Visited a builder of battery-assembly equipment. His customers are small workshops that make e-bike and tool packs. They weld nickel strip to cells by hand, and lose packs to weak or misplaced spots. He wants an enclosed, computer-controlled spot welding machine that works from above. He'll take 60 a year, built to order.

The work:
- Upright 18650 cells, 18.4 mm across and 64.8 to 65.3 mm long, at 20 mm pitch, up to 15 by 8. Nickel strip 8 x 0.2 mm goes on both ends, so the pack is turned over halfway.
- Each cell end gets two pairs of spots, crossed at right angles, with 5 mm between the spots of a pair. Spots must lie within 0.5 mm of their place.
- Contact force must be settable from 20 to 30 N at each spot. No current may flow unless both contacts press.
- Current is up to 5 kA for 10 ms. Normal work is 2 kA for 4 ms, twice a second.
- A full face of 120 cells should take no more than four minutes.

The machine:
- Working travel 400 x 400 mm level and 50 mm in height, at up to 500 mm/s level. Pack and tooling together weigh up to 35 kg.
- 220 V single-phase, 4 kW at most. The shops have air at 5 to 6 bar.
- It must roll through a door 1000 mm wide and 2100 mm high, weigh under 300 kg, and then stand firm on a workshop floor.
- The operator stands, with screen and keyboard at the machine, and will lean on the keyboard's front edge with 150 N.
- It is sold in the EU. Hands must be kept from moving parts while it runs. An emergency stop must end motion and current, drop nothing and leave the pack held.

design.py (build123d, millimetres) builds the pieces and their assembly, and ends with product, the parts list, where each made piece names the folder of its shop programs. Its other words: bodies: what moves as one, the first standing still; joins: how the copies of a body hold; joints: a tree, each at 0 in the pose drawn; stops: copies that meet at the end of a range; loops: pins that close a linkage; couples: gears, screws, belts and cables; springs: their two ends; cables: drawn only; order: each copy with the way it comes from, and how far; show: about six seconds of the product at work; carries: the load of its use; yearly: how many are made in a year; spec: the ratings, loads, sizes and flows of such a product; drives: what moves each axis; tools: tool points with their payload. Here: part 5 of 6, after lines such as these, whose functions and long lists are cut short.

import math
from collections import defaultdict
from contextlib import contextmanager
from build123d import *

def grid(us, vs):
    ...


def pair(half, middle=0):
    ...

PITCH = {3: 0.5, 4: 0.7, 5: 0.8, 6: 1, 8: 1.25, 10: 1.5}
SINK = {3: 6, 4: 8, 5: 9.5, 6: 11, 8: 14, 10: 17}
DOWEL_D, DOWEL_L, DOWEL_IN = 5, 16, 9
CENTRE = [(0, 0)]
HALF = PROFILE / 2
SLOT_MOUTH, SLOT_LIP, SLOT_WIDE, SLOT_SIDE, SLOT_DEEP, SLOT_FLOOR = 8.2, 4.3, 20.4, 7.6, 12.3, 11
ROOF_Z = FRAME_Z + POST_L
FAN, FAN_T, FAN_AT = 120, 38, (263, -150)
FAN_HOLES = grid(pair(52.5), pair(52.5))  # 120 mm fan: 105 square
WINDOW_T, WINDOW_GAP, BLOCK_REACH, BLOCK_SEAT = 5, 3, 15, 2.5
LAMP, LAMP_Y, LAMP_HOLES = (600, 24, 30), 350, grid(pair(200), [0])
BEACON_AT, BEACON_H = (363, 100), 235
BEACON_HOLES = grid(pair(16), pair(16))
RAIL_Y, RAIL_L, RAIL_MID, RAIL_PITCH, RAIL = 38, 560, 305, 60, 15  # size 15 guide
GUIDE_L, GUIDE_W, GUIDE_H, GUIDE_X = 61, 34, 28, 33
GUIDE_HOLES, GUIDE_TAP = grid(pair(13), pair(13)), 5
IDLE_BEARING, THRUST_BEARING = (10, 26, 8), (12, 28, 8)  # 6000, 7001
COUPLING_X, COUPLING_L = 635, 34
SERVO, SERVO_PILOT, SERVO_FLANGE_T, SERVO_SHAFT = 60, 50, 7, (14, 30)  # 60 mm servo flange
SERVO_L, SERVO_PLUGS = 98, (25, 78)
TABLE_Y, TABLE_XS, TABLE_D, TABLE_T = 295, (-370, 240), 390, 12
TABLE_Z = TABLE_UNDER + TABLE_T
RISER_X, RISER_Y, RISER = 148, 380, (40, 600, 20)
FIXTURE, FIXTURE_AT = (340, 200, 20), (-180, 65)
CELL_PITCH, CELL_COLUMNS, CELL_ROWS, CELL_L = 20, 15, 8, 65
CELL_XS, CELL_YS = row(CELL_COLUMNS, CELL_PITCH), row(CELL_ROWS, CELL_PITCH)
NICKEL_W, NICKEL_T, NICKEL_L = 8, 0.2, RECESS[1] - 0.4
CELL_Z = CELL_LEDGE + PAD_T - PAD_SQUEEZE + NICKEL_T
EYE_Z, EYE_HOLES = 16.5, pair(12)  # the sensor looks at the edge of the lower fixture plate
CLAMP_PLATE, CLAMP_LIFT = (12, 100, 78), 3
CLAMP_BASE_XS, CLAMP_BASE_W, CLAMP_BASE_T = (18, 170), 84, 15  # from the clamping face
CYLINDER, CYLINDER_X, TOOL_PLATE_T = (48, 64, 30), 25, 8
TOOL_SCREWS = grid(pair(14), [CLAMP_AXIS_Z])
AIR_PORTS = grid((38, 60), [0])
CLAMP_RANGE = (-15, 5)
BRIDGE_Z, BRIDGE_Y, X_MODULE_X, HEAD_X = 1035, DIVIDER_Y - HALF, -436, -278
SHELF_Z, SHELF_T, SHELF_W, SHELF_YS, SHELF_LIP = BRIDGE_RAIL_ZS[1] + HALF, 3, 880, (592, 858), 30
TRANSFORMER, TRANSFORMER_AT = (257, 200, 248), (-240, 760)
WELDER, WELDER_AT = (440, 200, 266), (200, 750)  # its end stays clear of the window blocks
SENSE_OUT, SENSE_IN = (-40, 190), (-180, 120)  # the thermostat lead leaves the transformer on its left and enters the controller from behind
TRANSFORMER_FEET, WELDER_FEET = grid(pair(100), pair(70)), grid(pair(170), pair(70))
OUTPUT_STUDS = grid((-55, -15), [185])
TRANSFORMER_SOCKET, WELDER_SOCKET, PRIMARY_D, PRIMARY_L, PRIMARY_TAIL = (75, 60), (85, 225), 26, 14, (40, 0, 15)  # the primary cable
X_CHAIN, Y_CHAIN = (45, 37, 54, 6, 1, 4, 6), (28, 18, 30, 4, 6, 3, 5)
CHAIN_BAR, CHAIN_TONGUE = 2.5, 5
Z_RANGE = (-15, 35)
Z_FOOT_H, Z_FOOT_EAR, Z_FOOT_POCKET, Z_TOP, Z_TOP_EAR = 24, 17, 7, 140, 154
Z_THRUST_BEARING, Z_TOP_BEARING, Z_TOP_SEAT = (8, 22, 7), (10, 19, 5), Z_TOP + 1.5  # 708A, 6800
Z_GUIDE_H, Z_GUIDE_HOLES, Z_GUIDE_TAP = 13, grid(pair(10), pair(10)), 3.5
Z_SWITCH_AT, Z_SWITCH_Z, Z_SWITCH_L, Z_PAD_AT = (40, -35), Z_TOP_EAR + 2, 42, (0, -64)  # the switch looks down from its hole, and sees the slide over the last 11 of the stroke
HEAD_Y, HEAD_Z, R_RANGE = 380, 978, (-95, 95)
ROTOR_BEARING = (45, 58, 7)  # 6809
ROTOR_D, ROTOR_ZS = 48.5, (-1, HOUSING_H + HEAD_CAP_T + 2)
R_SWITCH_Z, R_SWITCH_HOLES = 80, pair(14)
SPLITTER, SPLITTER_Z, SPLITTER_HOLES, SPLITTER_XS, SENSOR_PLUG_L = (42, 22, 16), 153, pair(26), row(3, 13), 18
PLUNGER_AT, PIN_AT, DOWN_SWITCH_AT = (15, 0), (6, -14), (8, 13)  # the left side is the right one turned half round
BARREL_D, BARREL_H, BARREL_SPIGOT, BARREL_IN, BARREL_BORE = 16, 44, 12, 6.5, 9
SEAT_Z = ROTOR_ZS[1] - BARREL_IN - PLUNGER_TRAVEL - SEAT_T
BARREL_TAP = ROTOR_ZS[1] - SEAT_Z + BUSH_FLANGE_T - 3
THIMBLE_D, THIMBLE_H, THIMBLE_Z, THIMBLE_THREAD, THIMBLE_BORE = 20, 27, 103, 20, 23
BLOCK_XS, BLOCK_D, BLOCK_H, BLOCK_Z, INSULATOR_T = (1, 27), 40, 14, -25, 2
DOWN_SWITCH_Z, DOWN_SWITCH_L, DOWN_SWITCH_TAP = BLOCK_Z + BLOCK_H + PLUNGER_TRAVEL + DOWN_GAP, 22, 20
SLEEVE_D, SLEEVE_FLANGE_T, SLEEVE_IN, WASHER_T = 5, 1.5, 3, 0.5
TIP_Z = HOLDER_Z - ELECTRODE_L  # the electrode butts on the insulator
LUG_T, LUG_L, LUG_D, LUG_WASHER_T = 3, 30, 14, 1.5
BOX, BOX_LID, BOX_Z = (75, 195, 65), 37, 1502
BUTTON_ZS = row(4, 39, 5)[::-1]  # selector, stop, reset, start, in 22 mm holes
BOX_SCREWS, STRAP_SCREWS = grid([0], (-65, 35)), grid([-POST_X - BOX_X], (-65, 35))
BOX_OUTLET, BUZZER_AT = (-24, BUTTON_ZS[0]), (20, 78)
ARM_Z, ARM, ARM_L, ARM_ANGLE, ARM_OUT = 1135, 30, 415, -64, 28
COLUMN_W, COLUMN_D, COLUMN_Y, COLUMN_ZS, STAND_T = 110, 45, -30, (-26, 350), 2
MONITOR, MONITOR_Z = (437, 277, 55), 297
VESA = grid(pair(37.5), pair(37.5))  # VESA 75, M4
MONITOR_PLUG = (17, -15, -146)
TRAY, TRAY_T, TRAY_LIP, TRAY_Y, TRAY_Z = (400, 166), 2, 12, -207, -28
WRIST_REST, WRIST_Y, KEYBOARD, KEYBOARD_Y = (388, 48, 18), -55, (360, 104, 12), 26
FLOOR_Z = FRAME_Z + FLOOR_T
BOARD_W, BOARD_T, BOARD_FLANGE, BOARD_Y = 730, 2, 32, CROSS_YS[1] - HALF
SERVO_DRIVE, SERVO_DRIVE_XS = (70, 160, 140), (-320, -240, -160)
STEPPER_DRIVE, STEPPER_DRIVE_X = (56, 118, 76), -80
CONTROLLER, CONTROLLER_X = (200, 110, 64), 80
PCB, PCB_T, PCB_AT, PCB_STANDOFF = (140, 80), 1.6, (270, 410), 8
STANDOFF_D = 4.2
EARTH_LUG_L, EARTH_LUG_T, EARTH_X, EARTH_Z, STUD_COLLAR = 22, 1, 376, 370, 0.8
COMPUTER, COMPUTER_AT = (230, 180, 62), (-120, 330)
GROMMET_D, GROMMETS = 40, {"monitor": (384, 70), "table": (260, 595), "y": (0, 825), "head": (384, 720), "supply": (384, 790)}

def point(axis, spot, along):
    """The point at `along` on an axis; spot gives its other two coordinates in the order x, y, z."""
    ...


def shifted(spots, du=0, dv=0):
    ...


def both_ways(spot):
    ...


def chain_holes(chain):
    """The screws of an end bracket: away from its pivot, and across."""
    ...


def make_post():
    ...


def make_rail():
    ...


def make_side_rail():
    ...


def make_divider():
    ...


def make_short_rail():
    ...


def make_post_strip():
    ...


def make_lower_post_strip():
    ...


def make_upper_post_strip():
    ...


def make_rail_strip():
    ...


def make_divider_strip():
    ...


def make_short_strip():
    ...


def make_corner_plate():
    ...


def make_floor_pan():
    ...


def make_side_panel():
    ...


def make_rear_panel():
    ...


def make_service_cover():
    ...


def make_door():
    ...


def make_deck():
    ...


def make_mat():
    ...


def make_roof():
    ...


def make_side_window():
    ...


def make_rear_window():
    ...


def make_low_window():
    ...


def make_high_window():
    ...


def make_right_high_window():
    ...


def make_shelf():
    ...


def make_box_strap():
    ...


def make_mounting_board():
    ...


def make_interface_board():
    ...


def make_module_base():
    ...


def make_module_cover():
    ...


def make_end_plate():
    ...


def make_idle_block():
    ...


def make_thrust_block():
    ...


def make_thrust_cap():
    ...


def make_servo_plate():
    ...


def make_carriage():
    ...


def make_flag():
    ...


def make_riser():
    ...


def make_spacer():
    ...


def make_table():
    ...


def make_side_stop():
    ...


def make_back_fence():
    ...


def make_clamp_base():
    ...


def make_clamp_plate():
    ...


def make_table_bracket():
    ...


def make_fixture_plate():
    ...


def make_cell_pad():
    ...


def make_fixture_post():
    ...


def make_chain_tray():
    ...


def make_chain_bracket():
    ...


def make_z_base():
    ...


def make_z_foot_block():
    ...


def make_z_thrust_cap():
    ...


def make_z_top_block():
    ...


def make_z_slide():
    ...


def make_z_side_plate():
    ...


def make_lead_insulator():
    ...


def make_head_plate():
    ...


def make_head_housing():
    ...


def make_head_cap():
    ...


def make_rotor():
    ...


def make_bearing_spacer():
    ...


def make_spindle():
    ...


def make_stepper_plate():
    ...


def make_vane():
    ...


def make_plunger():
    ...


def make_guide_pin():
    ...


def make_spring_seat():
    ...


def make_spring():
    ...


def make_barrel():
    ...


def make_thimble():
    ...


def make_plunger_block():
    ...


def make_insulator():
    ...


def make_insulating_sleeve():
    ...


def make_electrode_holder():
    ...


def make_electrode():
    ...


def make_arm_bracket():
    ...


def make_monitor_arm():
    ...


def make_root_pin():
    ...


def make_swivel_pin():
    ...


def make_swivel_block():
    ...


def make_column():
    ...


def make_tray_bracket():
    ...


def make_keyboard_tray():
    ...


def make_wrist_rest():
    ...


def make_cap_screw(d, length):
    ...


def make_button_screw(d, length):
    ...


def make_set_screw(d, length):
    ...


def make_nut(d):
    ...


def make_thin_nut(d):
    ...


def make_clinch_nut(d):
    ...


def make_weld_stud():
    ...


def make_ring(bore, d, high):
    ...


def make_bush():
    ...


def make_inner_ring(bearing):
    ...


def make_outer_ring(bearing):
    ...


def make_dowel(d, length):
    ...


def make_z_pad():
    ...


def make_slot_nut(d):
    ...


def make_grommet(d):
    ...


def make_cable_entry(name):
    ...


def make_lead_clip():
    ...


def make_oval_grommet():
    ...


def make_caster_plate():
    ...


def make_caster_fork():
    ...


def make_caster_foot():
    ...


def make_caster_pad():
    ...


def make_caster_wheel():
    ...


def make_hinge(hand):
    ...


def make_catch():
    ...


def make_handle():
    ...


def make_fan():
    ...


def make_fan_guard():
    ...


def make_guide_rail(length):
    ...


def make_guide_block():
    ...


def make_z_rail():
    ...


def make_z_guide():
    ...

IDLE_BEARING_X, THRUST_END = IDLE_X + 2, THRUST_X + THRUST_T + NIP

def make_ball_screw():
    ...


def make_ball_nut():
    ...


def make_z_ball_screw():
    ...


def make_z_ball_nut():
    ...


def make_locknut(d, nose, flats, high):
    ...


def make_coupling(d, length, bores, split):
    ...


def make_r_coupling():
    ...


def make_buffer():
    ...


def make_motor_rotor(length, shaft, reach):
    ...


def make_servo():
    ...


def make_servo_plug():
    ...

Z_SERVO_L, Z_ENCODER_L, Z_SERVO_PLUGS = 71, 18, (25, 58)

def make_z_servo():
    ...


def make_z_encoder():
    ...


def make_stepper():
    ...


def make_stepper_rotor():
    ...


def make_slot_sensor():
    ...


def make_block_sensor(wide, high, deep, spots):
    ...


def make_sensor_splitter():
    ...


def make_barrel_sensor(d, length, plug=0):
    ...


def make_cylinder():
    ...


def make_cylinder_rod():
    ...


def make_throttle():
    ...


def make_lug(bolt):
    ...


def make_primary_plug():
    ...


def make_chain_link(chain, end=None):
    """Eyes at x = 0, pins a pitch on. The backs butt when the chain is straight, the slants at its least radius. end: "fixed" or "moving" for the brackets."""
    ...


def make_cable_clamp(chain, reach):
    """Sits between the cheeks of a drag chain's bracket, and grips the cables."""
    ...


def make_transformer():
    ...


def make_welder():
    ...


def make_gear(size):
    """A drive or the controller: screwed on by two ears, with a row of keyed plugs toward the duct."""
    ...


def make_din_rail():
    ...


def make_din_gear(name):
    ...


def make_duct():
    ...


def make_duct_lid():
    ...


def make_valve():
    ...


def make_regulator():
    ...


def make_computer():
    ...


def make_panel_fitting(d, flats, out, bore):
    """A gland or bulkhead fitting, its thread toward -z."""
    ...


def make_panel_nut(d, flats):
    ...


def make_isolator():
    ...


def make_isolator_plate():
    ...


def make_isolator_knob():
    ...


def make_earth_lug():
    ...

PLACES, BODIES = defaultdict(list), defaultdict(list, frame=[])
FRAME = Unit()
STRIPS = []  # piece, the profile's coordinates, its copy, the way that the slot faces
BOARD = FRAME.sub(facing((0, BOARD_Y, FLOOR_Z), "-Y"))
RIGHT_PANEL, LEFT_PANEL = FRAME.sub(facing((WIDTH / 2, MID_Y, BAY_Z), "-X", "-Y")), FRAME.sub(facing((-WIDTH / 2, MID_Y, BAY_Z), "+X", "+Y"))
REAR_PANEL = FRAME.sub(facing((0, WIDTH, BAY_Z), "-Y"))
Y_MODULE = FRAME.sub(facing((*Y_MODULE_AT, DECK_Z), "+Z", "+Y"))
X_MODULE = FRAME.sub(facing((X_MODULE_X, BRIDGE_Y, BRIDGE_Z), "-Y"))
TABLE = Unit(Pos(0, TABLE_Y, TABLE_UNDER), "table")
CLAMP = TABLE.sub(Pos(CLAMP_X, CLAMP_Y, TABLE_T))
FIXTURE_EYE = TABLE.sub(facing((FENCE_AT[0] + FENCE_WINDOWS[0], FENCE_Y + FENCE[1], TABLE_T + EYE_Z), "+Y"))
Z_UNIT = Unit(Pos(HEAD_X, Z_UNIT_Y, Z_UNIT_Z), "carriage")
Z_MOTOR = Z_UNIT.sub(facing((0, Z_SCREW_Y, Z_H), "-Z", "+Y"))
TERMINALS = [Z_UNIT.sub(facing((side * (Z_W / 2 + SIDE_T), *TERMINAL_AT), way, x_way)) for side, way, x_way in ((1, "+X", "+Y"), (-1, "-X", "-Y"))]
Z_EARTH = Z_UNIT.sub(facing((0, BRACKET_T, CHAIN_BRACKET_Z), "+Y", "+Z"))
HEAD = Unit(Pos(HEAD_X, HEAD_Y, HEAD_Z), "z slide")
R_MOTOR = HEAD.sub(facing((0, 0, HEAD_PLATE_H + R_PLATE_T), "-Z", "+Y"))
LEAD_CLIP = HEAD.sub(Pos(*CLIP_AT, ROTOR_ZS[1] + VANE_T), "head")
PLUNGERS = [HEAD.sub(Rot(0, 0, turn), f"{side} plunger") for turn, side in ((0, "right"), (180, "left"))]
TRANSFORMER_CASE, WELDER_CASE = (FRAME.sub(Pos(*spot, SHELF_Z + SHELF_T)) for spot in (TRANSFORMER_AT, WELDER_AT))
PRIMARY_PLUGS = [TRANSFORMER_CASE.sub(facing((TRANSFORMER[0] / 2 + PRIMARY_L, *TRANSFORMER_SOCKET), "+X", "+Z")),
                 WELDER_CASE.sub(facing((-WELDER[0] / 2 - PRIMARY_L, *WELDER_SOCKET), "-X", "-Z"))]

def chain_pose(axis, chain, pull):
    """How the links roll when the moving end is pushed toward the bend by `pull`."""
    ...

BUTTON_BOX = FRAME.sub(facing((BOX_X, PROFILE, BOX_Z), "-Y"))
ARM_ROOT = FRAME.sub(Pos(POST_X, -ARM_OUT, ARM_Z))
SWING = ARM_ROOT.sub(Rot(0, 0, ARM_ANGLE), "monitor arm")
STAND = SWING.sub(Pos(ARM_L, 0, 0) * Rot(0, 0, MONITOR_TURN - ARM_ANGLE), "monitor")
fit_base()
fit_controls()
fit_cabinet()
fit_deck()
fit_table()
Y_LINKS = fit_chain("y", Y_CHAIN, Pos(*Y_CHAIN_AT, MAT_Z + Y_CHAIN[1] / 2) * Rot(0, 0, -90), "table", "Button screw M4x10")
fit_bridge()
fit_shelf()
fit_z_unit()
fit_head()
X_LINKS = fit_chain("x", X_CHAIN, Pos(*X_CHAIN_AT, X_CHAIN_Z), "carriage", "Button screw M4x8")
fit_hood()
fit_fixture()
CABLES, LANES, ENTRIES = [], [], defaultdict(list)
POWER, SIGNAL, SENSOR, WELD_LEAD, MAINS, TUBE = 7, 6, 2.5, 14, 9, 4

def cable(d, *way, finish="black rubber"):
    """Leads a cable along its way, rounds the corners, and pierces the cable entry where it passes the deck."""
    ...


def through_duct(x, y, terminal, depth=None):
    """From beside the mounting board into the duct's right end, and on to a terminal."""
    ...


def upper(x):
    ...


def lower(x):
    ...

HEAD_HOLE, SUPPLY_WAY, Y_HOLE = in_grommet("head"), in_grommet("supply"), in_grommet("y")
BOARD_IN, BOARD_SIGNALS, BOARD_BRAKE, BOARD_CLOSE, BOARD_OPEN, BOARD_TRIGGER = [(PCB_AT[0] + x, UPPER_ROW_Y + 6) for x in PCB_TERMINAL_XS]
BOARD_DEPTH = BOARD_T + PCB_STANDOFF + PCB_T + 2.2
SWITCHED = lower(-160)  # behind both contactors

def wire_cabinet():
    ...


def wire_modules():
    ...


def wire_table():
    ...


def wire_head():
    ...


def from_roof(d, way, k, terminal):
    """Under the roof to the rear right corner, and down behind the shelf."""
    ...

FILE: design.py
def wire_hood():
    end = -WELDER[0] / 2
    cable(14, PRIMARY_PLUGS[0].via(*PRIMARY_TAIL, "+X"), PRIMARY_PLUGS[1].via(*PRIMARY_TAIL, "-X"))
    left, behind = -TRANSFORMER[0] / 2 - 20, TRANSFORMER[1] / 2 + 8
    cable(5, TRANSFORMER_CASE.via(left + 17, *SENSE_OUT), TRANSFORMER_CASE.via(left, *SENSE_OUT), TRANSFORMER_CASE.via(left, SENSE_OUT[0], 220, "+Z"), TRANSFORMER_CASE.via(left, 35, 278, "+Y"),
          TRANSFORMER_CASE.via(left, behind, 200, "-Z"), TRANSFORMER_CASE.via(left, behind, SENSE_IN[1]),
          WELDER_CASE.via(SENSE_IN[0], behind + TRANSFORMER_AT[1] - WELDER_AT[1], SENSE_IN[1]), WELDER_CASE.via(SENSE_IN[0], WELDER[1] / 2, SENSE_IN[1]))
    for d, y, z, out, terminal, depth in ((MAINS, 50, 70, 52, SWITCHED, None), (4, 62, 45, 44, BOARD_TRIGGER, BOARD_DEPTH), (4, 68, 45, 40, upper(140), None)):  # mains, trigger, weld good
        hx, hy = next(SUPPLY_WAY)
        cable(d, WELDER_CASE.via(end - 8, y, z), WELDER_CASE.via(end - out, y, z), WELDER_CASE.via(end - out, y, -45), FRAME.via(hx, hy, SHELF_Z + SHELF_T - 45), *through_duct(hx, hy, terminal, depth))
    rise = ROOF_Z - 18 - BOX_Z
    for k, (z, (x, y), terminal) in enumerate(zip(BUTTON_ZS, shifted(grid(pair(2), pair(2)), *BOX_OUTLET), (upper(100), lower(-140), lower(-120), upper(100)))):
        inside = [BUTTON_BOX.via(-10.5, z, 35)] + [BUTTON_BOX.via(x, z, 35)] * (k > 0) + [BUTTON_BOX.via(x, y, 35)]
        from_roof(3.2, [*inside, BUTTON_BOX.via(x, y, -16 - 4 * k), BUTTON_BOX.via(x, rise, -16 - 4 * k)], k, terminal)
    from_roof(3.2, [BUTTON_BOX.via(*BUZZER_AT, -24), BUTTON_BOX.via(*BUZZER_AT, -38), BUTTON_BOX.via(BUZZER_AT[0], rise, -38)], 4, upper(120))
    from_roof(4, [FRAME.via(*BEACON_AT, ROOF_Z + 20), FRAME.via(*BEACON_AT, ROOF_Z - 18)], 5, upper(120))
    from_roof(3.2, [FRAME.via(LAMP[0] / 2, LAMP_Y, ROOF_Z - 18)], 6, lower(80))


def wire_monitor():
    x, y = GROMMETS["monitor"]
    port, screen = COMPUTER_AT[0] + COMPUTER[0] / 2, STAND.sub(Pos(0, COLUMN_Y, MONITOR_Z))
    for k, d in enumerate((SIGNAL, SIGNAL, 3)):  # mains, video, keyboard
        if k < 2:
            way = [screen.via(48, -17, -100.5, (0.6, 0, -1)) if k else screen.via(*MONITOR_PLUG, "+X"), STAND.via(70 + 5 * k, -28, 140 - 5 * k, (0, 0.7, -0.7)),
                   STAND.via(35, 35, 95 - 7 * k, (-1, 0.2, -0.4)), SWING.via(300, 0, 72 - 7 * k, "-X"), SWING.via(90, -12, 100 - 7 * k, (-1, -0.1, 0.1)),
                   FRAME.via(396, -20, ARM_Z + 88 - 7 * k, (-0.25, 1, -0.5))]
        else:  # its slack hangs under the bracket
            way = [STAND.via(80, TRAY_Y + KEYBOARD_Y + KEYBOARD[1] / 2, TRAY_Z + TRAY_T + KEYBOARD[2], "+Y"), STAND.via(84, -30, 25, (0, 1, 1)), STAND.via(40, 35, 62, "-X"),
                   SWING.via(300, 10, 55, "-X"), SWING.via(70, 25, 58, "-X"), ARM_ROOT.via(25, 26, 30, "-Z"), ARM_ROOT.via(24, 24, -46, "-Z"),
                   ARM_ROOT.via(0, 16, -70, "-X"), ARM_ROOT.via(-28, 42, -62, "+Y")]
        way.append(FRAME.via(x + 10, y + 7 - 7 * k, ARM_Z - 110, "-Z"))
        if k == 0:
            cable(d, *way, *through_duct(x + 10, y + 7, lower(40)))
        else:
            high, deep = FLOOR_Z + 15, COMPUTER_AT[1] - 25 * k
            cable(d, *way, FRAME.via(x + 10, y + 7 - 7 * k, high), FRAME.via(port + 100, deep, high), FRAME.via(port, deep, high))


wire_cabinet()
wire_modules()
wire_table()
wire_head()
wire_hood()
wire_monitor()

# ---------------------------------------------------------------- parts list
ALUMINIUM, PROFILE_ALLOY, SHEET, STEEL, STAINLESS, LAMINATE = "aluminium 6061-T6", "aluminium 6063-T6", "steel DC01", "mild steel S235", "stainless steel 303", "phenolic laminate"
SILVER, BLACK, PALE, AMBER, SMOKE = "#cfd0cd anodised aluminium", "#1c1c1e anodised aluminium", "#e6e1d6 paint", "#7d5236 plastic", "#a3a1a0 plastic"
MADE = [  # material, finish, pieces
    (PROFILE_ALLOY, SILVER, ["Post", "Rail", "Side rail", "Divider", "Short rail", "Module base", "Module cover"]),
    ("PVC", "#1388d4 plastic", ["Post strip", "Lower post strip", "Upper post strip", "Rail strip", "Divider strip", "Short strip"]),
    (STEEL, "zinc steel", ["Corner plate", "Thrust cap", "Z thrust cap", "Box strap"]),
    ("galvanised steel DX51D", "zinc steel", ["Floor pan", "Mounting board"]),
    (SHEET, PALE, ["Side panel", "Rear panel", "Service cover", "Roof", "Shelf", "Chain bracket"]),
    (SHEET, "#0872b4 paint", ["Door"]),
    (SHEET, "#232326 paint", ["Chain tray", "Table bracket", "Column"]),
    ("structural steel S355", "#232326 paint", ["Z side plate", "Tray bracket", "Keyboard tray"]),
    (STEEL, "nickel", ["Plunger block"]),
    (STEEL, "blackened steel", ["Fixture post"]),
    (ALUMINIUM, SILVER, ["Deck", "End plate", "Idle block", "Thrust block", "Servo plate", "Carriage", "Riser", "Spacer", "Table", "Side stop", "Back fence",
                         "Clamp base", "Clamp plate", "Bearing spacer"]),
    (ALUMINIUM, BLACK, ["Flag", "Z base", "Z foot block", "Z top block", "Z slide", "Head plate", "Head housing", "Head cap", "Rotor", "Vane", "Stepper plate",
                        "Arm bracket", "Monitor arm", "Swivel block"]),
    ("rubber", "#17493f rubber", ["Mat"]),
    ("foam", "#4d565c foam", ["Wrist rest", "Cell pad"]),
    ("acrylic", AMBER, ["Left window", "Left low window", "Left high window", "Rear window"]),
    ("acrylic", SMOKE, ["Right window", "Right low window", "Right high window"]),
    (LAMINATE, "#96463c plastic", ["Fixture plate"]),
    (LAMINATE, "black plastic", ["Lead insulator", "Insulator", "Insulating sleeve"]),
    (STAINLESS, "stainless steel", ["Spindle", "Plunger", "Guide pin", "Spring seat", "Barrel", "Thimble", "Root pin", "Swivel pin"]),
    ("spring steel", "spring steel", ["Spring"]),
    ("copper", "nickel", ["Electrode holder"]),
    ("FR4", "green plastic", ["Interface board"]),
]
FOLDERS = {"Left window": "side_window", "Right window": "side_window", "Left low window": "low_window", "Right low window": "low_window", "Left high window": "high_window"}


def threads(d, axis, spots, start, end, male=False, pitch=None):
    return [{"male": male, "d": d, "pitch": pitch or PITCH[d], "from": point(axis, spot, start), "to": point(axis, spot, end)} for spot in spots]


def unit(name, material, finish, grams, tapped_holes=()):
    return {"bought": name, "material": material, "finish": finish, "grams": grams, **({"threads": tapped_holes} if tapped_holes else {})}


def bearing_rings(number, name, grams=None):
    return {f"{number} {ring} ring": unit(name, "steel", "steel", grams * share) if grams else {"bought": name} for ring, share in (("inner", 0.35), ("outer", 0.65))}


def push_button(name, text, bezel, cap):
    return {f"{name} switch": unit(text, "PA6", bezel, 40, threads(22, "Z", CENTRE, 0, -12, True, 1)), f"{name} cap": unit(text, "PC", cap, 6)}


STANDARDS = {"Cap screw": "ISO4762", "Button screw": "ISO7380", "Set screw": "ISO4026", "Nut": "ISO4032", "Thin nut": "ISO4035", "Washer": "ISO7089",
             "Clinch nut": "CLINCH", "Standoff": "STANDOFF", "Dowel": "ISO2338"}
DARK, GREY = "black plastic", "light grey plastic"
CASTER, GUIDE, SUPPORT, Z_GUIDE = "swivel castor 75 mm with levelling foot, 150 kg", "linear guide HGH15CA, rail 560", "linear guide HGH15CA, rail 600", "linear guide MGN12H, rail 106"
BALL_SCREW, Z_BALL_SCREW = "ball screw 1610 C7 with nut, ends machined", "ball screw 1205 C7 with nut, ends machined"
SERVO_400, SERVO_200 = "AC servo motor 220 V 400 W 1.27 Nm with encoder and latching plugs", "AC servo motor 220 V 200 W 0.64 Nm with encoder and 24 V brake"
STEPPER_57, AIR_CYLINDER = "closed-loop stepper motor NEMA 23, 24 V 4 A 2 Nm with encoder", "guided air cylinder, bore 16, stroke 20"
TOWER, STATION, MAIN_SWITCH = "three-colour LED signal tower 24 V 3 W", "push-button box, four 22 mm holes", "rotary main switch, two poles, 220 V 32 A"
CHAINS = (("X", X_CHAIN, "drag chain 32 x 42, R 58, with cable clamps and brass M4 sockets", 32), ("Y", Y_CHAIN, "drag chain 13 x 22, R 28, with cable clamps and brass M4 sockets", 7))
BOUGHT = {
    **{piece: {"bought": f"{STANDARDS[kind]} {size}"} for piece in PLACES for kind, _, size in [piece.rpartition(" ")] if kind in STANDARDS},
    "Pan screw M6x12": {"bought": "ISO7045 M6x12", "finish": "zinc steel"},
    "Flange screw M6x12": unit("flanged button screw ISO 7380-2 M6 x 12", "steel", "blackened steel", 4, threads(6, "Z", CENTRE, 0, -12, True)),
    "Electrode": unit("spot welding pin 3 x 50, tip 1.5, alumina-strengthened copper C15760", "copper", "copper", 3),
    "Nylon washer": unit("nylon washer 19 x 30 x 2", "PA6", "white plastic", 1),
    "End washer": unit("large washer ISO 7093 8.4 x 24 x 2", "steel", "blackened steel", 6),
    "Wave washer": {"bought": "DIN137 M8"},
    "Z pad": {"bought": "FOOT 10x2"},
    "Cell": {"bought": "CELL 18650", "finish": "#e874b4 plastic", "prop": True},
    "Nickel strip": {**unit("nickel strip 8 x 0.2", "nickel", "nickel", 2), "prop": True},
    "Ladder strip": {**unit("nickel ladder strip 2P, 8 x 0.2, pitch 20", "nickel", "nickel", 6), "prop": True},
    "Slot nut": unit("hammer nut M6 with spring leaf, slot 8", "steel", "zinc steel", 4, threads(6, "Z", CENTRE, 2 - SLOT_LIP, -5 - SLOT_LIP)),
    "Window block": unit("panel fixing block M5 for profile 40", "zinc", "zinc", 30, threads(5, "Z", [(BLOCK_REACH, 0)], WINDOW_T - HALF, -SINK[6] / 2)),
    "Post cap": unit("end cap with ribbed pin for profile 40 x 40", "PA6", DARK, 5),
    "Grommet": unit("cable grommet 40", "rubber", "black rubber", 4),
    **{f"{name.title()} cable entry": unit(f"membrane cable grommet 40, IP54, pierced for {len(cables)} cables", "rubber", "black rubber", 7) for name, cables in ENTRIES.items()},
    "Oval grommet": unit("oval cable grommet 80 x 22", "rubber", "black rubber", 6),
    "Caster plate": unit(CASTER, "steel", "zinc steel", 250),
    "Caster fork": unit(CASTER, "steel", "zinc steel", 530),
    "Caster foot": unit(CASTER, "steel", "zinc steel", 120),
    "Caster pad": unit(CASTER, "rubber", "black rubber", 5),
    "Caster wheel": unit(CASTER, "TPU", "#a3283a plastic", 150),
    "Left hinge": unit("concealed door pivot, left", "steel", "zinc steel", 30),
    "Right hinge": unit("concealed door pivot, right", "steel", "zinc steel", 30),
    "Door catch": unit("double magnetic door catch 2 x 40 N", "PA6", DARK, 45),
    "Door handle": unit("snap-in recessed handle 114 x 46", "ABS", "#c9c9c4 plastic", 25),
    "Fan": unit("axial fan 120 x 38, 24 V 12 W", "aluminium", "black paint", 480, threads(4, "Z", FAN_HOLES, 0, FAN_T)),
    "Fan guard": unit("wire fan guard 120", "steel", "chrome", 35),
    "Box base": unit(STATION, "ABS", DARK, 90, threads(4, "Z", BOX_SCREWS, 0, 10) + threads(16, "Z", [BUZZER_AT], 0, 3, pitch=1)),
    "Box lid": unit(STATION, "ABS", "#f59a2e plastic", 100, threads(22, "Z", grid([0], BUTTON_ZS), BOX[2], BOX[2] - 3, pitch=1)),
    **push_button("Selector", "selector switch 22 mm, two positions, 24 V 3 A", "chrome", DARK),
    **push_button("Stop", "emergency stop switch 22 mm, latching, 2 NC, 24 V 3 A", DARK, "#dd3b45 plastic"),
    **push_button("Reset", "push-button switch 22 mm, amber, 24 V 3 A", DARK, "#eaa040 plastic"),
    **push_button("Start", "push-button switch 22 mm, green, 24 V 3 A", DARK, "#0a9c6a plastic"),
    "Buzzer": unit("panel buzzer 24 V 0.5 W", "PC", "#b02a35 plastic", 20, threads(16, "Z", CENTRE, 0, -12, True, 1)),
    "Beacon": unit(TOWER, "ABS", "white plastic", 190, threads(4, "Z", BEACON_HOLES, 0, 10)),
    "Beacon lens": unit(TOWER, "PC", "#ece8ee plastic", 30),
    "Monitor": unit("LCD monitor 18.5 inch, 220 V 15 W, VESA 75", "ABS", "#1b1b1d plastic", 2100, threads(4, "Y", VESA, 0, -10)),
    "Keyboard": unit("USB keyboard with touch pad, 5 V", "ABS", DARK, 390),
    "Guide rail": unit(GUIDE, "steel", "steel", 810),
    "Guide block": unit(GUIDE, "steel", "steel", 180, threads(4, "Z", GUIDE_HOLES, GUIDE_H, GUIDE_H - GUIDE_TAP)),
    "Support rail": unit(SUPPORT, "steel", "steel", 870),
    "Support block": unit(SUPPORT, "steel", "blackened steel", 180, threads(4, "Z", GUIDE_HOLES, GUIDE_H, GUIDE_H - GUIDE_TAP)),
    "Z rail": unit(Z_GUIDE, "steel", "steel", 69),
    "Z guide": unit(Z_GUIDE, "steel", "steel", 54, threads(3, "Z", Z_GUIDE_HOLES, Z_GUIDE_H, Z_GUIDE_H - Z_GUIDE_TAP)),
    "Ball screw": unit(BALL_SCREW, "steel", "steel", 900, threads(12, "Z", CENTRE, THRUST_END - 2, THRUST_END + 15, True, 1)),
    "Ball nut": unit(BALL_SCREW, "steel", "steel", 200),
    "Z ball screw": unit(Z_BALL_SCREW, "steel", "steel", 115, threads(8, "Z", CENTRE, -1, Z_FOOT_POCKET + 2, True, 1)),
    "Z ball nut": unit(Z_BALL_SCREW, "steel", "steel", 100),
    "Locknut M12": unit("bearing locknut M12 x 1", "steel", "blackened steel", 16, threads(12, "Z", CENTRE, 0, 12, pitch=1)),
    "Locknut M8": unit("bearing locknut M8 x 1", "steel", "blackened steel", 5, threads(8, "Z", CENTRE, 0, 6.5, pitch=1)),
    **bearing_rings("7001", "angular contact ball bearing 7001A, matched pair DF, 12 x 28 x 8", 22),
    **bearing_rings("6809", "sealed ball bearing 6809-2RS, 45 x 58 x 7", 40),
    **bearing_rings("6000", "BEARING 6000"),
    **bearing_rings("708", "angular contact ball bearing 708A, matched pair DF, 8 x 22 x 7", 12),
    **bearing_rings("6800", "BEARING 6800"),
    "Coupling": unit("clamp disc coupling 30 x 34, bores 10 and 14, 5 Nm", "aluminium", "aluminium", 55),
    "R coupling": unit("clamp disc coupling 34 x 28, D bores 8 and 8, 5 Nm", "aluminium", "aluminium", 62),
    "Buffer": unit("polyurethane buffer 15 x 25, 90 Shore A, with M4 stud", "TPU", "black rubber", 6, threads(4, "Z", CENTRE, 0, -8, True)),
    "Bush": unit("flanged sintered bronze bush 6 x 8 x 12", "sintered bronze", "bronze", 2),
    "Servo": unit(SERVO_400, "aluminium", "black paint", 900),
    "Servo rotor": unit(SERVO_400, "steel", "steel", 400),
    "Servo plug": unit(SERVO_400, "PA6", DARK, 12),
    "Z servo": unit(SERVO_200, "aluminium", "aluminium", 850),
    "Z servo rotor": unit(SERVO_200, "steel", "steel", 260),
    "Z encoder": unit(SERVO_200, "PA6", DARK, 70),
    "Stepper": unit(STEPPER_57, "steel", "#1b1b1d paint", 850),
    "Stepper rotor": unit(STEPPER_57, "steel", "steel", 330),
    "Slot sensor": unit("slot photoelectric sensor 24 V", "PBT", DARK, 6),
    "Fixture sensor": unit("diffuse photoelectric sensor 24 V", "PBT", DARK, 15),
    "R home switch": unit("inductive proximity sensor, flat, factor 1, flush, 3 mm, 24 V, lead with M5 plug", "PBT", DARK, 8),  # sees the vane at 2 mm
    "Sensor splitter": unit("sensor splitter box, three M5 sockets and trunk plug", "PBT", DARK, 35),
    "Lead clip": unit("nylon P-clip 5 mm", "PA6", DARK, 1),

    "Z home switch": unit("photoelectric sensor M8 with background suppression, 7 to 30 mm, 24 V, with M8 plug", "stainless steel", "stainless steel", 15, threads(8, "Z", CENTRE, 1, Z_SWITCH_L, True, 1)),
    "Down switch": unit("inductive proximity sensor M8 x 22, quasi-flush, 4 mm, 24 V, lead with M5 plug", "stainless steel", "stainless steel", 6,
                        threads(8, "Z", CENTRE, 1, DOWN_SWITCH_L, True, 1)),
    "Clamp cylinder": unit(AIR_CYLINDER, "aluminium", "aluminium", 210, threads(5, "Z", AIR_PORTS, CLAMP_BASE_T + CYLINDER[2], CLAMP_BASE_T + CYLINDER[2] - 5.5)),
    "Clamp rod": unit(AIR_CYLINDER, "steel", "steel", 170, threads(5, "X", TOOL_SCREWS, CLAMP_PLATE[0], CLAMP_PLATE[0] + TOOL_PLATE_T)),
    "Throttle": unit("one-way air throttle elbow M5, tube 4", "PBT", DARK, 8, threads(5, "Z", CENTRE, 0, -4, True)),
    "Lug M6": unit("crimp cable lug 50 mm2, narrow palm, M6", "copper", "tin", 20),
    "Lug M8": unit("crimp cable lug 50 mm2, narrow palm, M8", "copper", "copper", 20),
    "Lug washer": unit("conical spring washer DIN 6796 6.4 x 14 x 1.5", "spring steel", "zinc steel", 1.4),
    "Primary plug": unit("angled power plug 32 A with union nut M26", "PA6", DARK, 60, threads(PRIMARY_D, "Z", CENTRE, 0, 2 - PRIMARY_L, pitch=1.5)),
    **{f"{axis} chain {part}": unit(name, "PA6-GF30", "#26282b plastic", grams, threads(4, "Z", chain_holes(chain), -chain[1] / 2, CHAIN_TONGUE - chain[1] / 2) * (part == "end"))
       for axis, chain, name, grams in CHAINS for part in ("foot", "link", "end")},
    **{f"{axis} cable clamp": unit(name, "PA6-GF30", "#26282b plastic", grams / 10) for axis, _, name, grams in CHAINS},
    "Weld transformer": unit("inverter weld transformer with rectifier, 5 kA, 12 V", "steel", "#a9a69a paint", 15000,
                             threads(6, "Z", TRANSFORMER_FEET, 0, 12) + threads(8, "X", OUTPUT_STUDS, TRANSFORMER[0] / 2 + 6, TRANSFORMER[0] / 2 - 10)
                             + threads(PRIMARY_D, "X", [TRANSFORMER_SOCKET], TRANSFORMER[0] / 2, TRANSFORMER[0] / 2 + PRIMARY_L, True, 1.5)),
    "Weld controller": unit("inverter weld power supply 220 V 2.6 kW, 5 kA", "steel", "#a9a69a paint", 18000,
                            threads(6, "Z", WELDER_FEET, 0, 12) + threads(PRIMARY_D, "X", [WELDER_SOCKET], -WELDER[0] / 2, -WELDER[0] / 2 - PRIMARY_L, True, 1.5)),
    "Servo drive": unit("servo drive 220 V 400 W, 2.8 A, peak 9 A, with safe torque off and dynamic brake, IP20", "ABS", "dark grey plastic", 1000),
    "Stepper drive": unit("closed-loop stepper drive 24 V, peak 7 A", "aluminium", "black paint", 300),
    "Controller": unit("four-axis motion controller 24 V 6 W, 24 inputs, 16 outputs", "steel", "dark grey paint", 700),
    "Computer": unit("fanless industrial computer 220 V 60 W", "aluminium", "black paint", 2400),
    "DIN rail": unit("DIN rail 35 x 7.5", "steel", "zinc steel", 180),
    "Breaker": unit("circuit breaker with 30 mA residual-current trip, two poles, 220 V C20, IP20", "PA6", "white plastic", 230),
    "Mains filter": unit("mains filter 220 V 25 A, low leakage, IP20", "steel", "zinc steel", 400),
    "Contactor": unit("contactor, four poles, 25 A, with mirror contact, coil 24 V, IP20", "PA6", GREY, 380),
    "Safety relay": unit("two-channel safety relay 24 V 6 A", "PA6", "yellow plastic", 250),
    "Power supply": unit("power supply 220 V to 24 V 10 A, IP20", "aluminium", "aluminium", 1000),
    "Terminal row": unit("terminal block row 32 A with earth and fuse terminals, IP20", "PA6", GREY, 300),
    "Wire duct": unit("slotted wire duct 80 x 64 with lid", "PVC", "grey plastic", 300),
    "Duct lid": unit("slotted wire duct 80 x 64 with lid", "PVC", "grey plastic", 120),
    "Clamp valve": unit("bistable 5/2 double-solenoid air valve 24 V 3 W with exhaust silencers", "aluminium", "aluminium", 320),
    "Air regulator": unit("air filter regulator G1/4 with gauge and venting shut-off slide", "aluminium", "aluminium", 380),
    "Mains gland": unit("cable gland M20", "PA6", DARK, 12, threads(20, "Z", CENTRE, 0, -12, True, 1.5)),
    "Gland nut": unit("gland locknut M20", "PA6", DARK, 2, threads(20, "Z", CENTRE, 0, 5, pitch=1.5)),
    "Air inlet": unit("bulkhead push-in fitting M14, tube 6", "brass", "nickel", 25, threads(14, "Z", CENTRE, 0, -12, True, 1)),
    "Air inlet nut": unit("bulkhead locknut M14", "brass", "nickel", 5, threads(14, "Z", CENTRE, 0, 5, pitch=1)),
    "Work light": unit("LED batten lamp 600, 24 V 9 W", "PC", "#e9e6dc plastic", 160, threads(4, "Z", LAMP_HOLES, 0, 10)),
    "Earth stud": unit("weld stud ISO 13918 PT M6 x 12, earth stud", "steel", "copper", 3, threads(6, "Z", CENTRE, STUD_COLLAR, 12, True)),
    "Earth lug": unit("ring lug 6 mm2, M6, for the earth wire", "copper", "tin", 2),
    "Lock washer": unit("toothed lock washer DIN 6798 A 6.4", "spring steel", "zinc steel", 0.4),
    "Isolator": unit(MAIN_SWITCH, "PA6", GREY, 130, threads(22, "Z", CENTRE, 0, 12, pitch=1)),
    "Isolator plate": unit(MAIN_SWITCH, "PC", "yellow plastic", 30, threads(22, "Z", CENTRE, 0, -11, True, 1)),
    "Isolator knob": unit(MAIN_SWITCH, "PC", "red plastic", 25),
}
PIECES = {piece: {"folder": FOLDERS.get(piece, piece.lower().replace(" ", "_")), "material": material, "finish": finish} for material, finish, pieces in MADE for piece in pieces}
for piece, planned in {  # threads between made pieces, and fine ones
    "Rotor": threads(BARREL_SPIGOT, "Z", both_ways(PLUNGER_AT), ROTOR_ZS[1], ROTOR_ZS[1] - BARREL_TAP, pitch=1) + threads(8, "Z", both_ways(DOWN_SWITCH_AT), ROTOR_ZS[0], ROTOR_ZS[0] + DOWN_SWITCH_TAP, pitch=1),
    "Barrel": threads(BARREL_SPIGOT, "Z", CENTRE, -BARREL_IN, -2, True, 1) + threads(BARREL_D, "Z", CENTRE, BARREL_H, BARREL_H - THIMBLE_THREAD, True, 1),
    "Thimble": threads(BARREL_D, "Z", CENTRE, 0, THIMBLE_THREAD, pitch=1),
    "Plunger": threads(4, "Z", CENTRE, SEAT_Z - BLOCK_Z, SEAT_Z - BLOCK_Z - 10),
    "Spring seat": threads(4, "Z", CENTRE, -8, -1.5, True),
}.items():
    PIECES[piece]["threads"] = planned
for piece, *_ in STRIPS:
    PIECES[piece]["flexible"] = True


TOUCH, FOLLOW, HOP = TABLE_Z + CELL_Z + CELL_L + NICKEL_T - HEAD_Z - TIP_Z, 3, 10  # 27 N a tip; the down switches trip by 2.3, the plungers end at 5


def traverse(start, end):
    """X and Y move together, half a cell pitch at a time, and the drag chains roll with them."""
    count = math.ceil(max(abs(b - a) for a, b in zip(start, end)) / (CELL_PITCH / 2))
    spots = [[a + (b - a) * k / count for a, b in zip(start, end)] for k in range(1, count + 1)]
    return [{"move": {"x": x, "y": y, **chain_pose("x", X_CHAIN, x), **chain_pose("y", Y_CHAIN, -y)}, "seconds": 0.04, "steady": True} for x, y in spots]


def weld():
    def press(depth):
        return {"z": TOUCH - depth, "left plunger": depth, "right plunger": depth}

    return [{"move": press(0), "seconds": 0.12}, {"move": press(FOLLOW), "seconds": 0.08}, {"move": press(0), "seconds": 0.08}, {"move": {"z": HOP}, "seconds": 0.12}]


def weld_cycle():
    steps, here = [{"move": {"clamp": CLAMP_RANGE[1], "z": Z_RANGE[1]}, "seconds": 0.25}, {"move": {"clamp": 0, "z": HOP}, "seconds": 0.2}], (0, 0)
    for column, line, turn in ((1, CELL_ROWS - 1, 90), (1, 0, 0), (CELL_COLUMNS - 1, 0, -90)):
        there = (FIXTURE_AT[0] + CELL_XS[column] - HEAD_X, HEAD_Y - TABLE_Y - FIXTURE_AT[1] - CELL_YS[line])
        steps += traverse(here, there) + weld() + [{"move": {"r": turn}, "seconds": 0.25}] + weld()
        here = there
    return steps + traverse(here, (0, 0)) + [{"move": {"r": 0, "z": 0}, "seconds": 0.3}]


def copies(piece, shape):
    return [place * shape for place in PLACES[piece]]


if __name__ == "__main__":
    assembly = Compound(children=[
        *copies("Post", make_post()),  # Post
        *copies("Rail", make_rail()),  # Rail
        *copies("Corner plate", make_corner_plate()),  # Corner plate
        *copies("Floor pan", make_floor_pan()),  # Floor pan
        *copies("Mounting board", make_mounting_board()),  # Mounting board
        *copies("Interface board", make_interface_board()),  # Interface board
        *copies("Side rail", make_side_rail()),  # Side rail
        *copies("Divider", make_divider()),  # Divider
        *copies("Door", make_door()),  # Door
        *copies("Side panel", make_side_panel()),  # Side panel
        *copies("Rear panel", make_rear_panel()),  # Rear panel
        *copies("Service cover", make_service_cover()),  # Service cover
        *copies("Deck", make_deck()),  # Deck
        *copies("Mat", make_mat()),  # Mat
        *copies("Module base", make_module_base()),  # Module base
        *copies("Carriage", make_carriage()),  # Carriage
        *copies("Thrust block", make_thrust_block()),  # Thrust block
        *copies("Thrust cap", make_thrust_cap()),  # Thrust cap
        *copies("Idle block", make_idle_block()),  # Idle block
        *copies("Servo plate", make_servo_plate()),  # Servo plate
        *copies("End plate", make_end_plate()),  # End plate
        *copies("Flag", make_flag()),  # Flag
        *copies("Module cover", make_module_cover()),  # Module cover
        *copies("Riser", make_riser()),  # Riser
        *copies("Spacer", make_spacer()),  # Spacer
        *copies("Table", make_table()),  # Table
        *copies("Side stop", make_side_stop()),  # Side stop
        *copies("Back fence", make_back_fence()),  # Back fence
        *copies("Table bracket", make_table_bracket()),  # Table bracket
        *copies("Clamp base", make_clamp_base()),  # Clamp base
        *copies("Clamp plate", make_clamp_plate()),  # Clamp plate
        *copies("Short rail", make_short_rail()),  # Short rail
        *copies("Shelf", make_shelf()),  # Shelf
        *copies("Chain tray", make_chain_tray()),  # Chain tray
        *copies("Z base", make_z_base()),  # Z base
        *copies("Z slide", make_z_slide()),  # Z slide
        *copies("Z foot block", make_z_foot_block()),  # Z foot block
        *copies("Z thrust cap", make_z_thrust_cap()),  # Z thrust cap
        *copies("Z top block", make_z_top_block()),  # Z top block
        *copies("Chain bracket", make_chain_bracket()),  # Chain bracket
        *copies("Z side plate", make_z_side_plate()),  # Z side plate
        *copies("Lead insulator", make_lead_insulator()),  # Lead insulator
        *copies("Head plate", make_head_plate()),  # Head plate
        *copies("Head housing", make_head_housing()),  # Head housing
        *copies("Rotor", make_rotor()),  # Rotor
        *copies("Spindle", make_spindle()),  # Spindle
        *copies("Bearing spacer", make_bearing_spacer()),  # Bearing spacer
        *copies("Head cap", make_head_cap()),  # Head cap
        *copies("Vane", make_vane()),  # Vane
        *copies("Plunger", make_plunger()),  # Plunger
        *copies("Spring seat", make_spring_seat()),  # Spring seat
        *copies("Plunger block", make_plunger_block()),  # Plunger block
        *copies("Guide pin", make_guide_pin()),  # Guide pin
        *copies("Insulator", make_insulator()),  # Insulator
        *copies("Electrode holder", make_electrode_holder()),  # Electrode holder
        *copies("Insulating sleeve", make_insulating_sleeve()),  # Insulating sleeve
        *copies("Barrel", make_barrel()),  # Barrel
        *copies("Spring", make_spring()),  # Spring
        *copies("Thimble", make_thimble()),  # Thimble
        *copies("Stepper plate", make_stepper_plate()),  # Stepper plate
        *copies("Box strap", make_box_strap()),  # Box strap
        *copies("Roof", make_roof()),  # Roof
        *copies("Left window", make_side_window()),  # Left window
        *copies("Left low window", make_low_window()),  # Left low window
        *copies("Left high window", make_high_window()),  # Left high window
        *copies("Right window", make_side_window()),  # Right window
        *copies("Right low window", make_low_window()),  # Right low window
        *copies("Right high window", make_right_high_window()),  # Right high window
        *copies("Rear window", make_rear_window()),  # Rear window
        *copies("Post strip", make_post_strip()),  # Post strip
        *copies("Lower post strip", make_lower_post_strip()),  # Lower post strip
        *copies("Upper post strip", make_upper_post_strip()),  # Upper post strip
        *copies("Rail strip", make_rail_strip()),  # Rail strip
        *copies("Divider strip", make_divider_strip()),  # Divider strip
        *copies("Short strip", make_short_strip()),  # Short strip
        *copies("Arm bracket", make_arm_bracket()),  # Arm bracket
        *copies("Monitor arm", make_monitor_arm()),  # Monitor arm
        *copies("Root pin", make_root_pin()),  # Root pin
        *copies("Swivel pin", make_swivel_pin()),  # Swivel pin
        *copies("Column", make_column()),  # Column
        *copies("Swivel block", make_swivel_block()),  # Swivel block
        *copies("Tray bracket", make_tray_bracket()),  # Tray bracket
        *copies("Keyboard tray", make_keyboard_tray()),  # Keyboard tray
        *copies("Wrist rest", make_wrist_rest()),  # Wrist rest
        *copies("Fixture plate", make_fixture_plate()),  # Fixture plate
        *copies("Cell pad", make_cell_pad()),  # Cell pad
        *copies("Fixture post", make_fixture_post()),  # Fixture post
        *copies("Button screw M8x20", make_button_screw(8, 20)),  # Button screw M8x20
        *copies("Slot nut", make_slot_nut(6)),  # Slot nut
        *copies("Button screw M6x20", make_button_screw(6, 20)),  # Button screw M6x20
        *copies("Caster plate", make_caster_plate()),  # Caster plate
        *copies("Caster fork", make_caster_fork()),  # Caster fork
        *copies("Caster foot", make_caster_foot()),  # Caster foot
        *copies("Caster pad", make_caster_pad()),  # Caster pad
        *copies("Caster wheel", make_caster_wheel()),  # Caster wheel
        *copies("Button screw M6x12", make_button_screw(6, 12)),  # Button screw M6x12
        *copies("Clinch nut M4", make_clinch_nut(4)),  # Clinch nut M4
        *copies("Clinch nut M6", make_clinch_nut(6)),  # Clinch nut M6
        *copies("Computer", make_computer()),  # Computer
        *copies("Button screw M4x8", make_button_screw(4, 8)),  # Button screw M4x8
        *copies("Standoff M3x10", make_ring(3, STANDOFF_D, BOARD_T + PCB_STANDOFF)),  # Standoff M3x10
        *copies("Servo drive", make_gear(SERVO_DRIVE)),  # Servo drive
        *copies("Stepper drive", make_gear(STEPPER_DRIVE)),  # Stepper drive
        *copies("Controller", make_gear(CONTROLLER)),  # Controller
        *copies("Clamp valve", make_valve()),  # Clamp valve
        *copies("Air regulator", make_regulator()),  # Air regulator
        *copies("Wire duct", make_duct()),  # Wire duct
        *copies("DIN rail", make_din_rail()),  # DIN rail
        *copies("Breaker", make_din_gear("Breaker")),  # Breaker
        *copies("Mains filter", make_din_gear("Mains filter")),  # Mains filter
        *copies("Contactor", make_din_gear("Contactor")),  # Contactor
        *copies("Safety relay", make_din_gear("Safety relay")),  # Safety relay
        *copies("Power supply", make_din_gear("Power supply")),  # Power supply
        *copies("Terminal row", make_din_gear("Terminal row")),  # Terminal row
        *copies("Lock washer", make_ring(6.4, 11, EARTH_LUG_T)),  # Lock washer
        *copies("Earth lug", make_earth_lug()),  # Earth lug
        *copies("Nut M6", make_nut(6)),  # Nut M6
        *copies("Duct lid", make_duct_lid()),  # Duct lid
        *copies("Cap screw M3x8", make_cap_screw(3, 8)),  # Cap screw M3x8
        *copies("Cap screw M8x45", make_cap_screw(8, 45)),  # Cap screw M8x45
        *copies("Door catch", make_catch()),  # Door catch
        *copies("Door handle", make_handle()),  # Door handle
        *copies("Earth stud", make_weld_stud()),  # Earth stud
        *copies("Left hinge", make_hinge(-1)),  # Left hinge
        *copies("Right hinge", make_hinge(1)),  # Right hinge
        *copies("Fan", make_fan()),  # Fan
        *copies("Fan guard", make_fan_guard()),  # Fan guard
        *copies("Button screw M4x10", make_button_screw(4, 10)),  # Button screw M4x10
        *copies("Mains gland", make_panel_fitting(20, 25, 26, 11)),  # Mains gland
        *copies("Gland nut", make_panel_nut(20, 26)),  # Gland nut
        *copies("Air inlet", make_panel_fitting(14, 17, 16, 6)),  # Air inlet
        *copies("Air inlet nut", make_panel_nut(14, 19)),  # Air inlet nut
        *copies("Isolator plate", make_isolator_plate()),  # Isolator plate
        *copies("Isolator knob", make_isolator_knob()),  # Isolator knob
        *copies("Isolator", make_isolator()),  # Isolator
        *copies("Cap screw M6x16", make_cap_screw(6, 16)),  # Cap screw M6x16
        *copies("Grommet", make_grommet(GROMMET_D)),  # Grommet
        *copies("Monitor cable entry", make_cable_entry("monitor")),  # Monitor cable entry
        *copies("Table cable entry", make_cable_entry("table")),  # Table cable entry
        *copies("Y cable entry", make_cable_entry("y")),  # Y cable entry
        *copies("Head cable entry", make_cable_entry("head")),  # Head cable entry
        *copies("Supply cable entry", make_cable_entry("supply")),  # Supply cable entry
        *copies("Guide block", make_guide_block()),  # Guide block
        *copies("Guide rail", make_guide_rail(RAIL_L)),  # Guide rail
        *copies("Cap screw M4x16", make_cap_screw(4, 16)),  # Cap screw M4x16
        *copies("Ball screw", make_ball_screw()),  # Ball screw
        *copies("Ball nut", make_ball_nut()),  # Ball nut
        *copies("Cap screw M5x20", make_cap_screw(5, 20)),  # Cap screw M5x20
        *copies("Dowel 5x16", make_dowel(DOWEL_D, DOWEL_L)),  # Dowel 5x16
        *copies("7001 inner ring", make_inner_ring(THRUST_BEARING)),  # 7001 inner ring
        *copies("7001 outer ring", make_outer_ring(THRUST_BEARING)),  # 7001 outer ring
        *copies("Buffer", make_buffer()),  # Buffer
        *copies("Locknut M12", make_locknut(12, 16, 19, 12)),  # Locknut M12
        *copies("Coupling", make_coupling(30, COUPLING_L, (10, SERVO_SHAFT[0]), 12.5)),  # Coupling
        *copies("6000 inner ring", make_inner_ring(IDLE_BEARING)),  # 6000 inner ring
        *copies("6000 outer ring", make_outer_ring(IDLE_BEARING)),  # 6000 outer ring
        *copies("Cap screw M4x25", make_cap_screw(4, 25)),  # Cap screw M4x25
        *copies("Servo", make_servo()),  # Servo
        *copies("Servo rotor", make_motor_rotor(SERVO_L, *SERVO_SHAFT)),  # Servo rotor
        *copies("Cap screw M5x16", make_cap_screw(5, 16)),  # Cap screw M5x16
        *copies("Cap screw M5x25", make_cap_screw(5, 25)),  # Cap screw M5x25
        *copies("Cap screw M4x12", make_cap_screw(4, 12)),  # Cap screw M4x12
        *copies("Slot sensor", make_slot_sensor()),  # Slot sensor
        *copies("Cap screw M3x12", make_cap_screw(3, 12)),  # Cap screw M3x12
        *copies("Servo plug", make_servo_plug()),  # Servo plug
        *copies("Support rail", make_guide_rail(RISER[1])),  # Support rail
        *copies("Support block", make_guide_block()),  # Support block
        *copies("Button screw M6x25", make_button_screw(6, 25)),  # Button screw M6x25
        *copies("Fixture sensor", make_block_sensor(14, 32, 21, EYE_HOLES)),  # Fixture sensor
        *copies("Nut M5", make_nut(5)),  # Nut M5
        *copies("Cap screw M6x25", make_cap_screw(6, 25)),  # Cap screw M6x25
        *copies("Cap screw M6x10", make_cap_screw(6, 10)),  # Cap screw M6x10
        *copies("Clamp cylinder", make_cylinder()),  # Clamp cylinder
        *copies("Clamp rod", make_cylinder_rod()),  # Clamp rod
        *copies("Cap screw M4x35", make_cap_screw(4, 35)),  # Cap screw M4x35
        *copies("Cap screw M5x12", make_cap_screw(5, 12)),  # Cap screw M5x12
        *copies("Throttle", make_throttle()),  # Throttle
        *copies("Y chain foot", make_chain_link(Y_CHAIN, "fixed")),  # Y chain foot
        *copies("Y chain link", make_chain_link(Y_CHAIN)),  # Y chain link
        *copies("Y chain end", make_chain_link(Y_CHAIN, "moving")),  # Y chain end
        *copies("Y cable clamp", make_cable_clamp(Y_CHAIN, TUBE / 2)),  # Y cable clamp
        *copies("Button screw M6x16", make_button_screw(6, 16)),  # Button screw M6x16
        *copies("Oval grommet", make_oval_grommet()),  # Oval grommet
        *copies("Z guide", make_z_guide()),  # Z guide
        *copies("Z rail", make_z_rail()),  # Z rail
        *copies("Z ball screw", make_z_ball_screw()),  # Z ball screw
        *copies("Z ball nut", make_z_ball_nut()),  # Z ball nut
        *copies("708 inner ring", make_inner_ring(Z_THRUST_BEARING)),  # 708 inner ring
        *copies("708 outer ring", make_outer_ring(Z_THRUST_BEARING)),  # 708 outer ring
        *copies("Button screw M3x8", make_button_screw(3, 8)),  # Button screw M3x8
        *copies("Z pad", make_z_pad()),  # Z pad
        *copies("Locknut M8", make_locknut(8, 12, 13, 6.5)),  # Locknut M8
        *copies("Set screw M8x25", make_set_screw(8, 25)),  # Set screw M8x25
        *copies("6800 inner ring", make_inner_ring(Z_TOP_BEARING)),  # 6800 inner ring
        *copies("6800 outer ring", make_outer_ring(Z_TOP_BEARING)),  # 6800 outer ring
        *copies("Cap screw M3x20", make_cap_screw(3, 20)),  # Cap screw M3x20
        *copies("Z servo", make_z_servo()),  # Z servo
        *copies("Z servo rotor", make_motor_rotor(Z_SERVO_L, *SERVO_SHAFT)),  # Z servo rotor
        *copies("Z encoder", make_z_encoder()),  # Z encoder
        *copies("Button screw M5x12", make_button_screw(5, 12)),  # Button screw M5x12
        *copies("Z home switch", make_barrel_sensor(8, Z_SWITCH_L, SENSOR_PLUG_L)),  # Z home switch
        *copies("Thin nut M8x1", make_thin_nut(8)),  # Thin nut M8x1
        *copies("R home switch", make_block_sensor(18, 12, 8, R_SWITCH_HOLES)),  # R home switch
        *copies("Sensor splitter", make_sensor_splitter()),  # Sensor splitter
        *copies("Lead clip", make_lead_clip()),  # Lead clip
        *copies("Cap screw M3x16", make_cap_screw(3, 16)),  # Cap screw M3x16
        *copies("Set screw M4x16", make_set_screw(4, 16)),  # Set screw M4x16
        *copies("6809 inner ring", make_inner_ring(ROTOR_BEARING)),  # 6809 inner ring
        *copies("6809 outer ring", make_outer_ring(ROTOR_BEARING)),  # 6809 outer ring
        *copies("Bush", make_bush()),  # Bush
        *copies("Down switch", make_barrel_sensor(8, DOWN_SWITCH_L)),  # Down switch
        *copies("Washer M3", make_ring(3.2, 7, WASHER_T)),  # Washer M3
        *copies("Electrode", make_electrode()),  # Electrode
        *copies("Set screw M4x8", make_set_screw(4, 8)),  # Set screw M4x8
        *copies("Cap screw M3x25", make_cap_screw(3, 25)),  # Cap screw M3x25
        *copies("Nut M4", make_nut(4)),  # Nut M4
        *copies("R coupling", make_r_coupling()),  # R coupling
        *copies("Stepper", make_stepper()),  # Stepper
        *copies("Stepper rotor", make_stepper_rotor()),  # Stepper rotor
        *copies("Weld transformer", make_transformer()),  # Weld transformer
        *copies("Lug M8", make_lug(8)),  # Lug M8
        *copies("Cap screw M8x16", make_cap_screw(8, 16)),  # Cap screw M8x16
        *copies("Weld controller", make_welder()),  # Weld controller
        *copies("Thin nut M8", make_thin_nut(8)),  # Thin nut M8
        *copies("Cap screw M8x25", make_cap_screw(8, 25)),  # Cap screw M8x25
        *copies("Lug M6", make_lug(6)),  # Lug M6
        *copies("Lug washer", make_ring(6.4, 14, LUG_WASHER_T)),  # Lug washer
        *copies("Cap screw M6x12", make_cap_screw(6, 12)),  # Cap screw M6x12
        *copies("Primary plug", make_primary_plug()),  # Primary plug
        *copies("X chain foot", make_chain_link(X_CHAIN, "fixed")),  # X chain foot
        *copies("X chain link", make_chain_link(X_CHAIN)),  # X chain link
        *copies("X chain end", make_chain_link(X_CHAIN, "moving")),  # X chain end
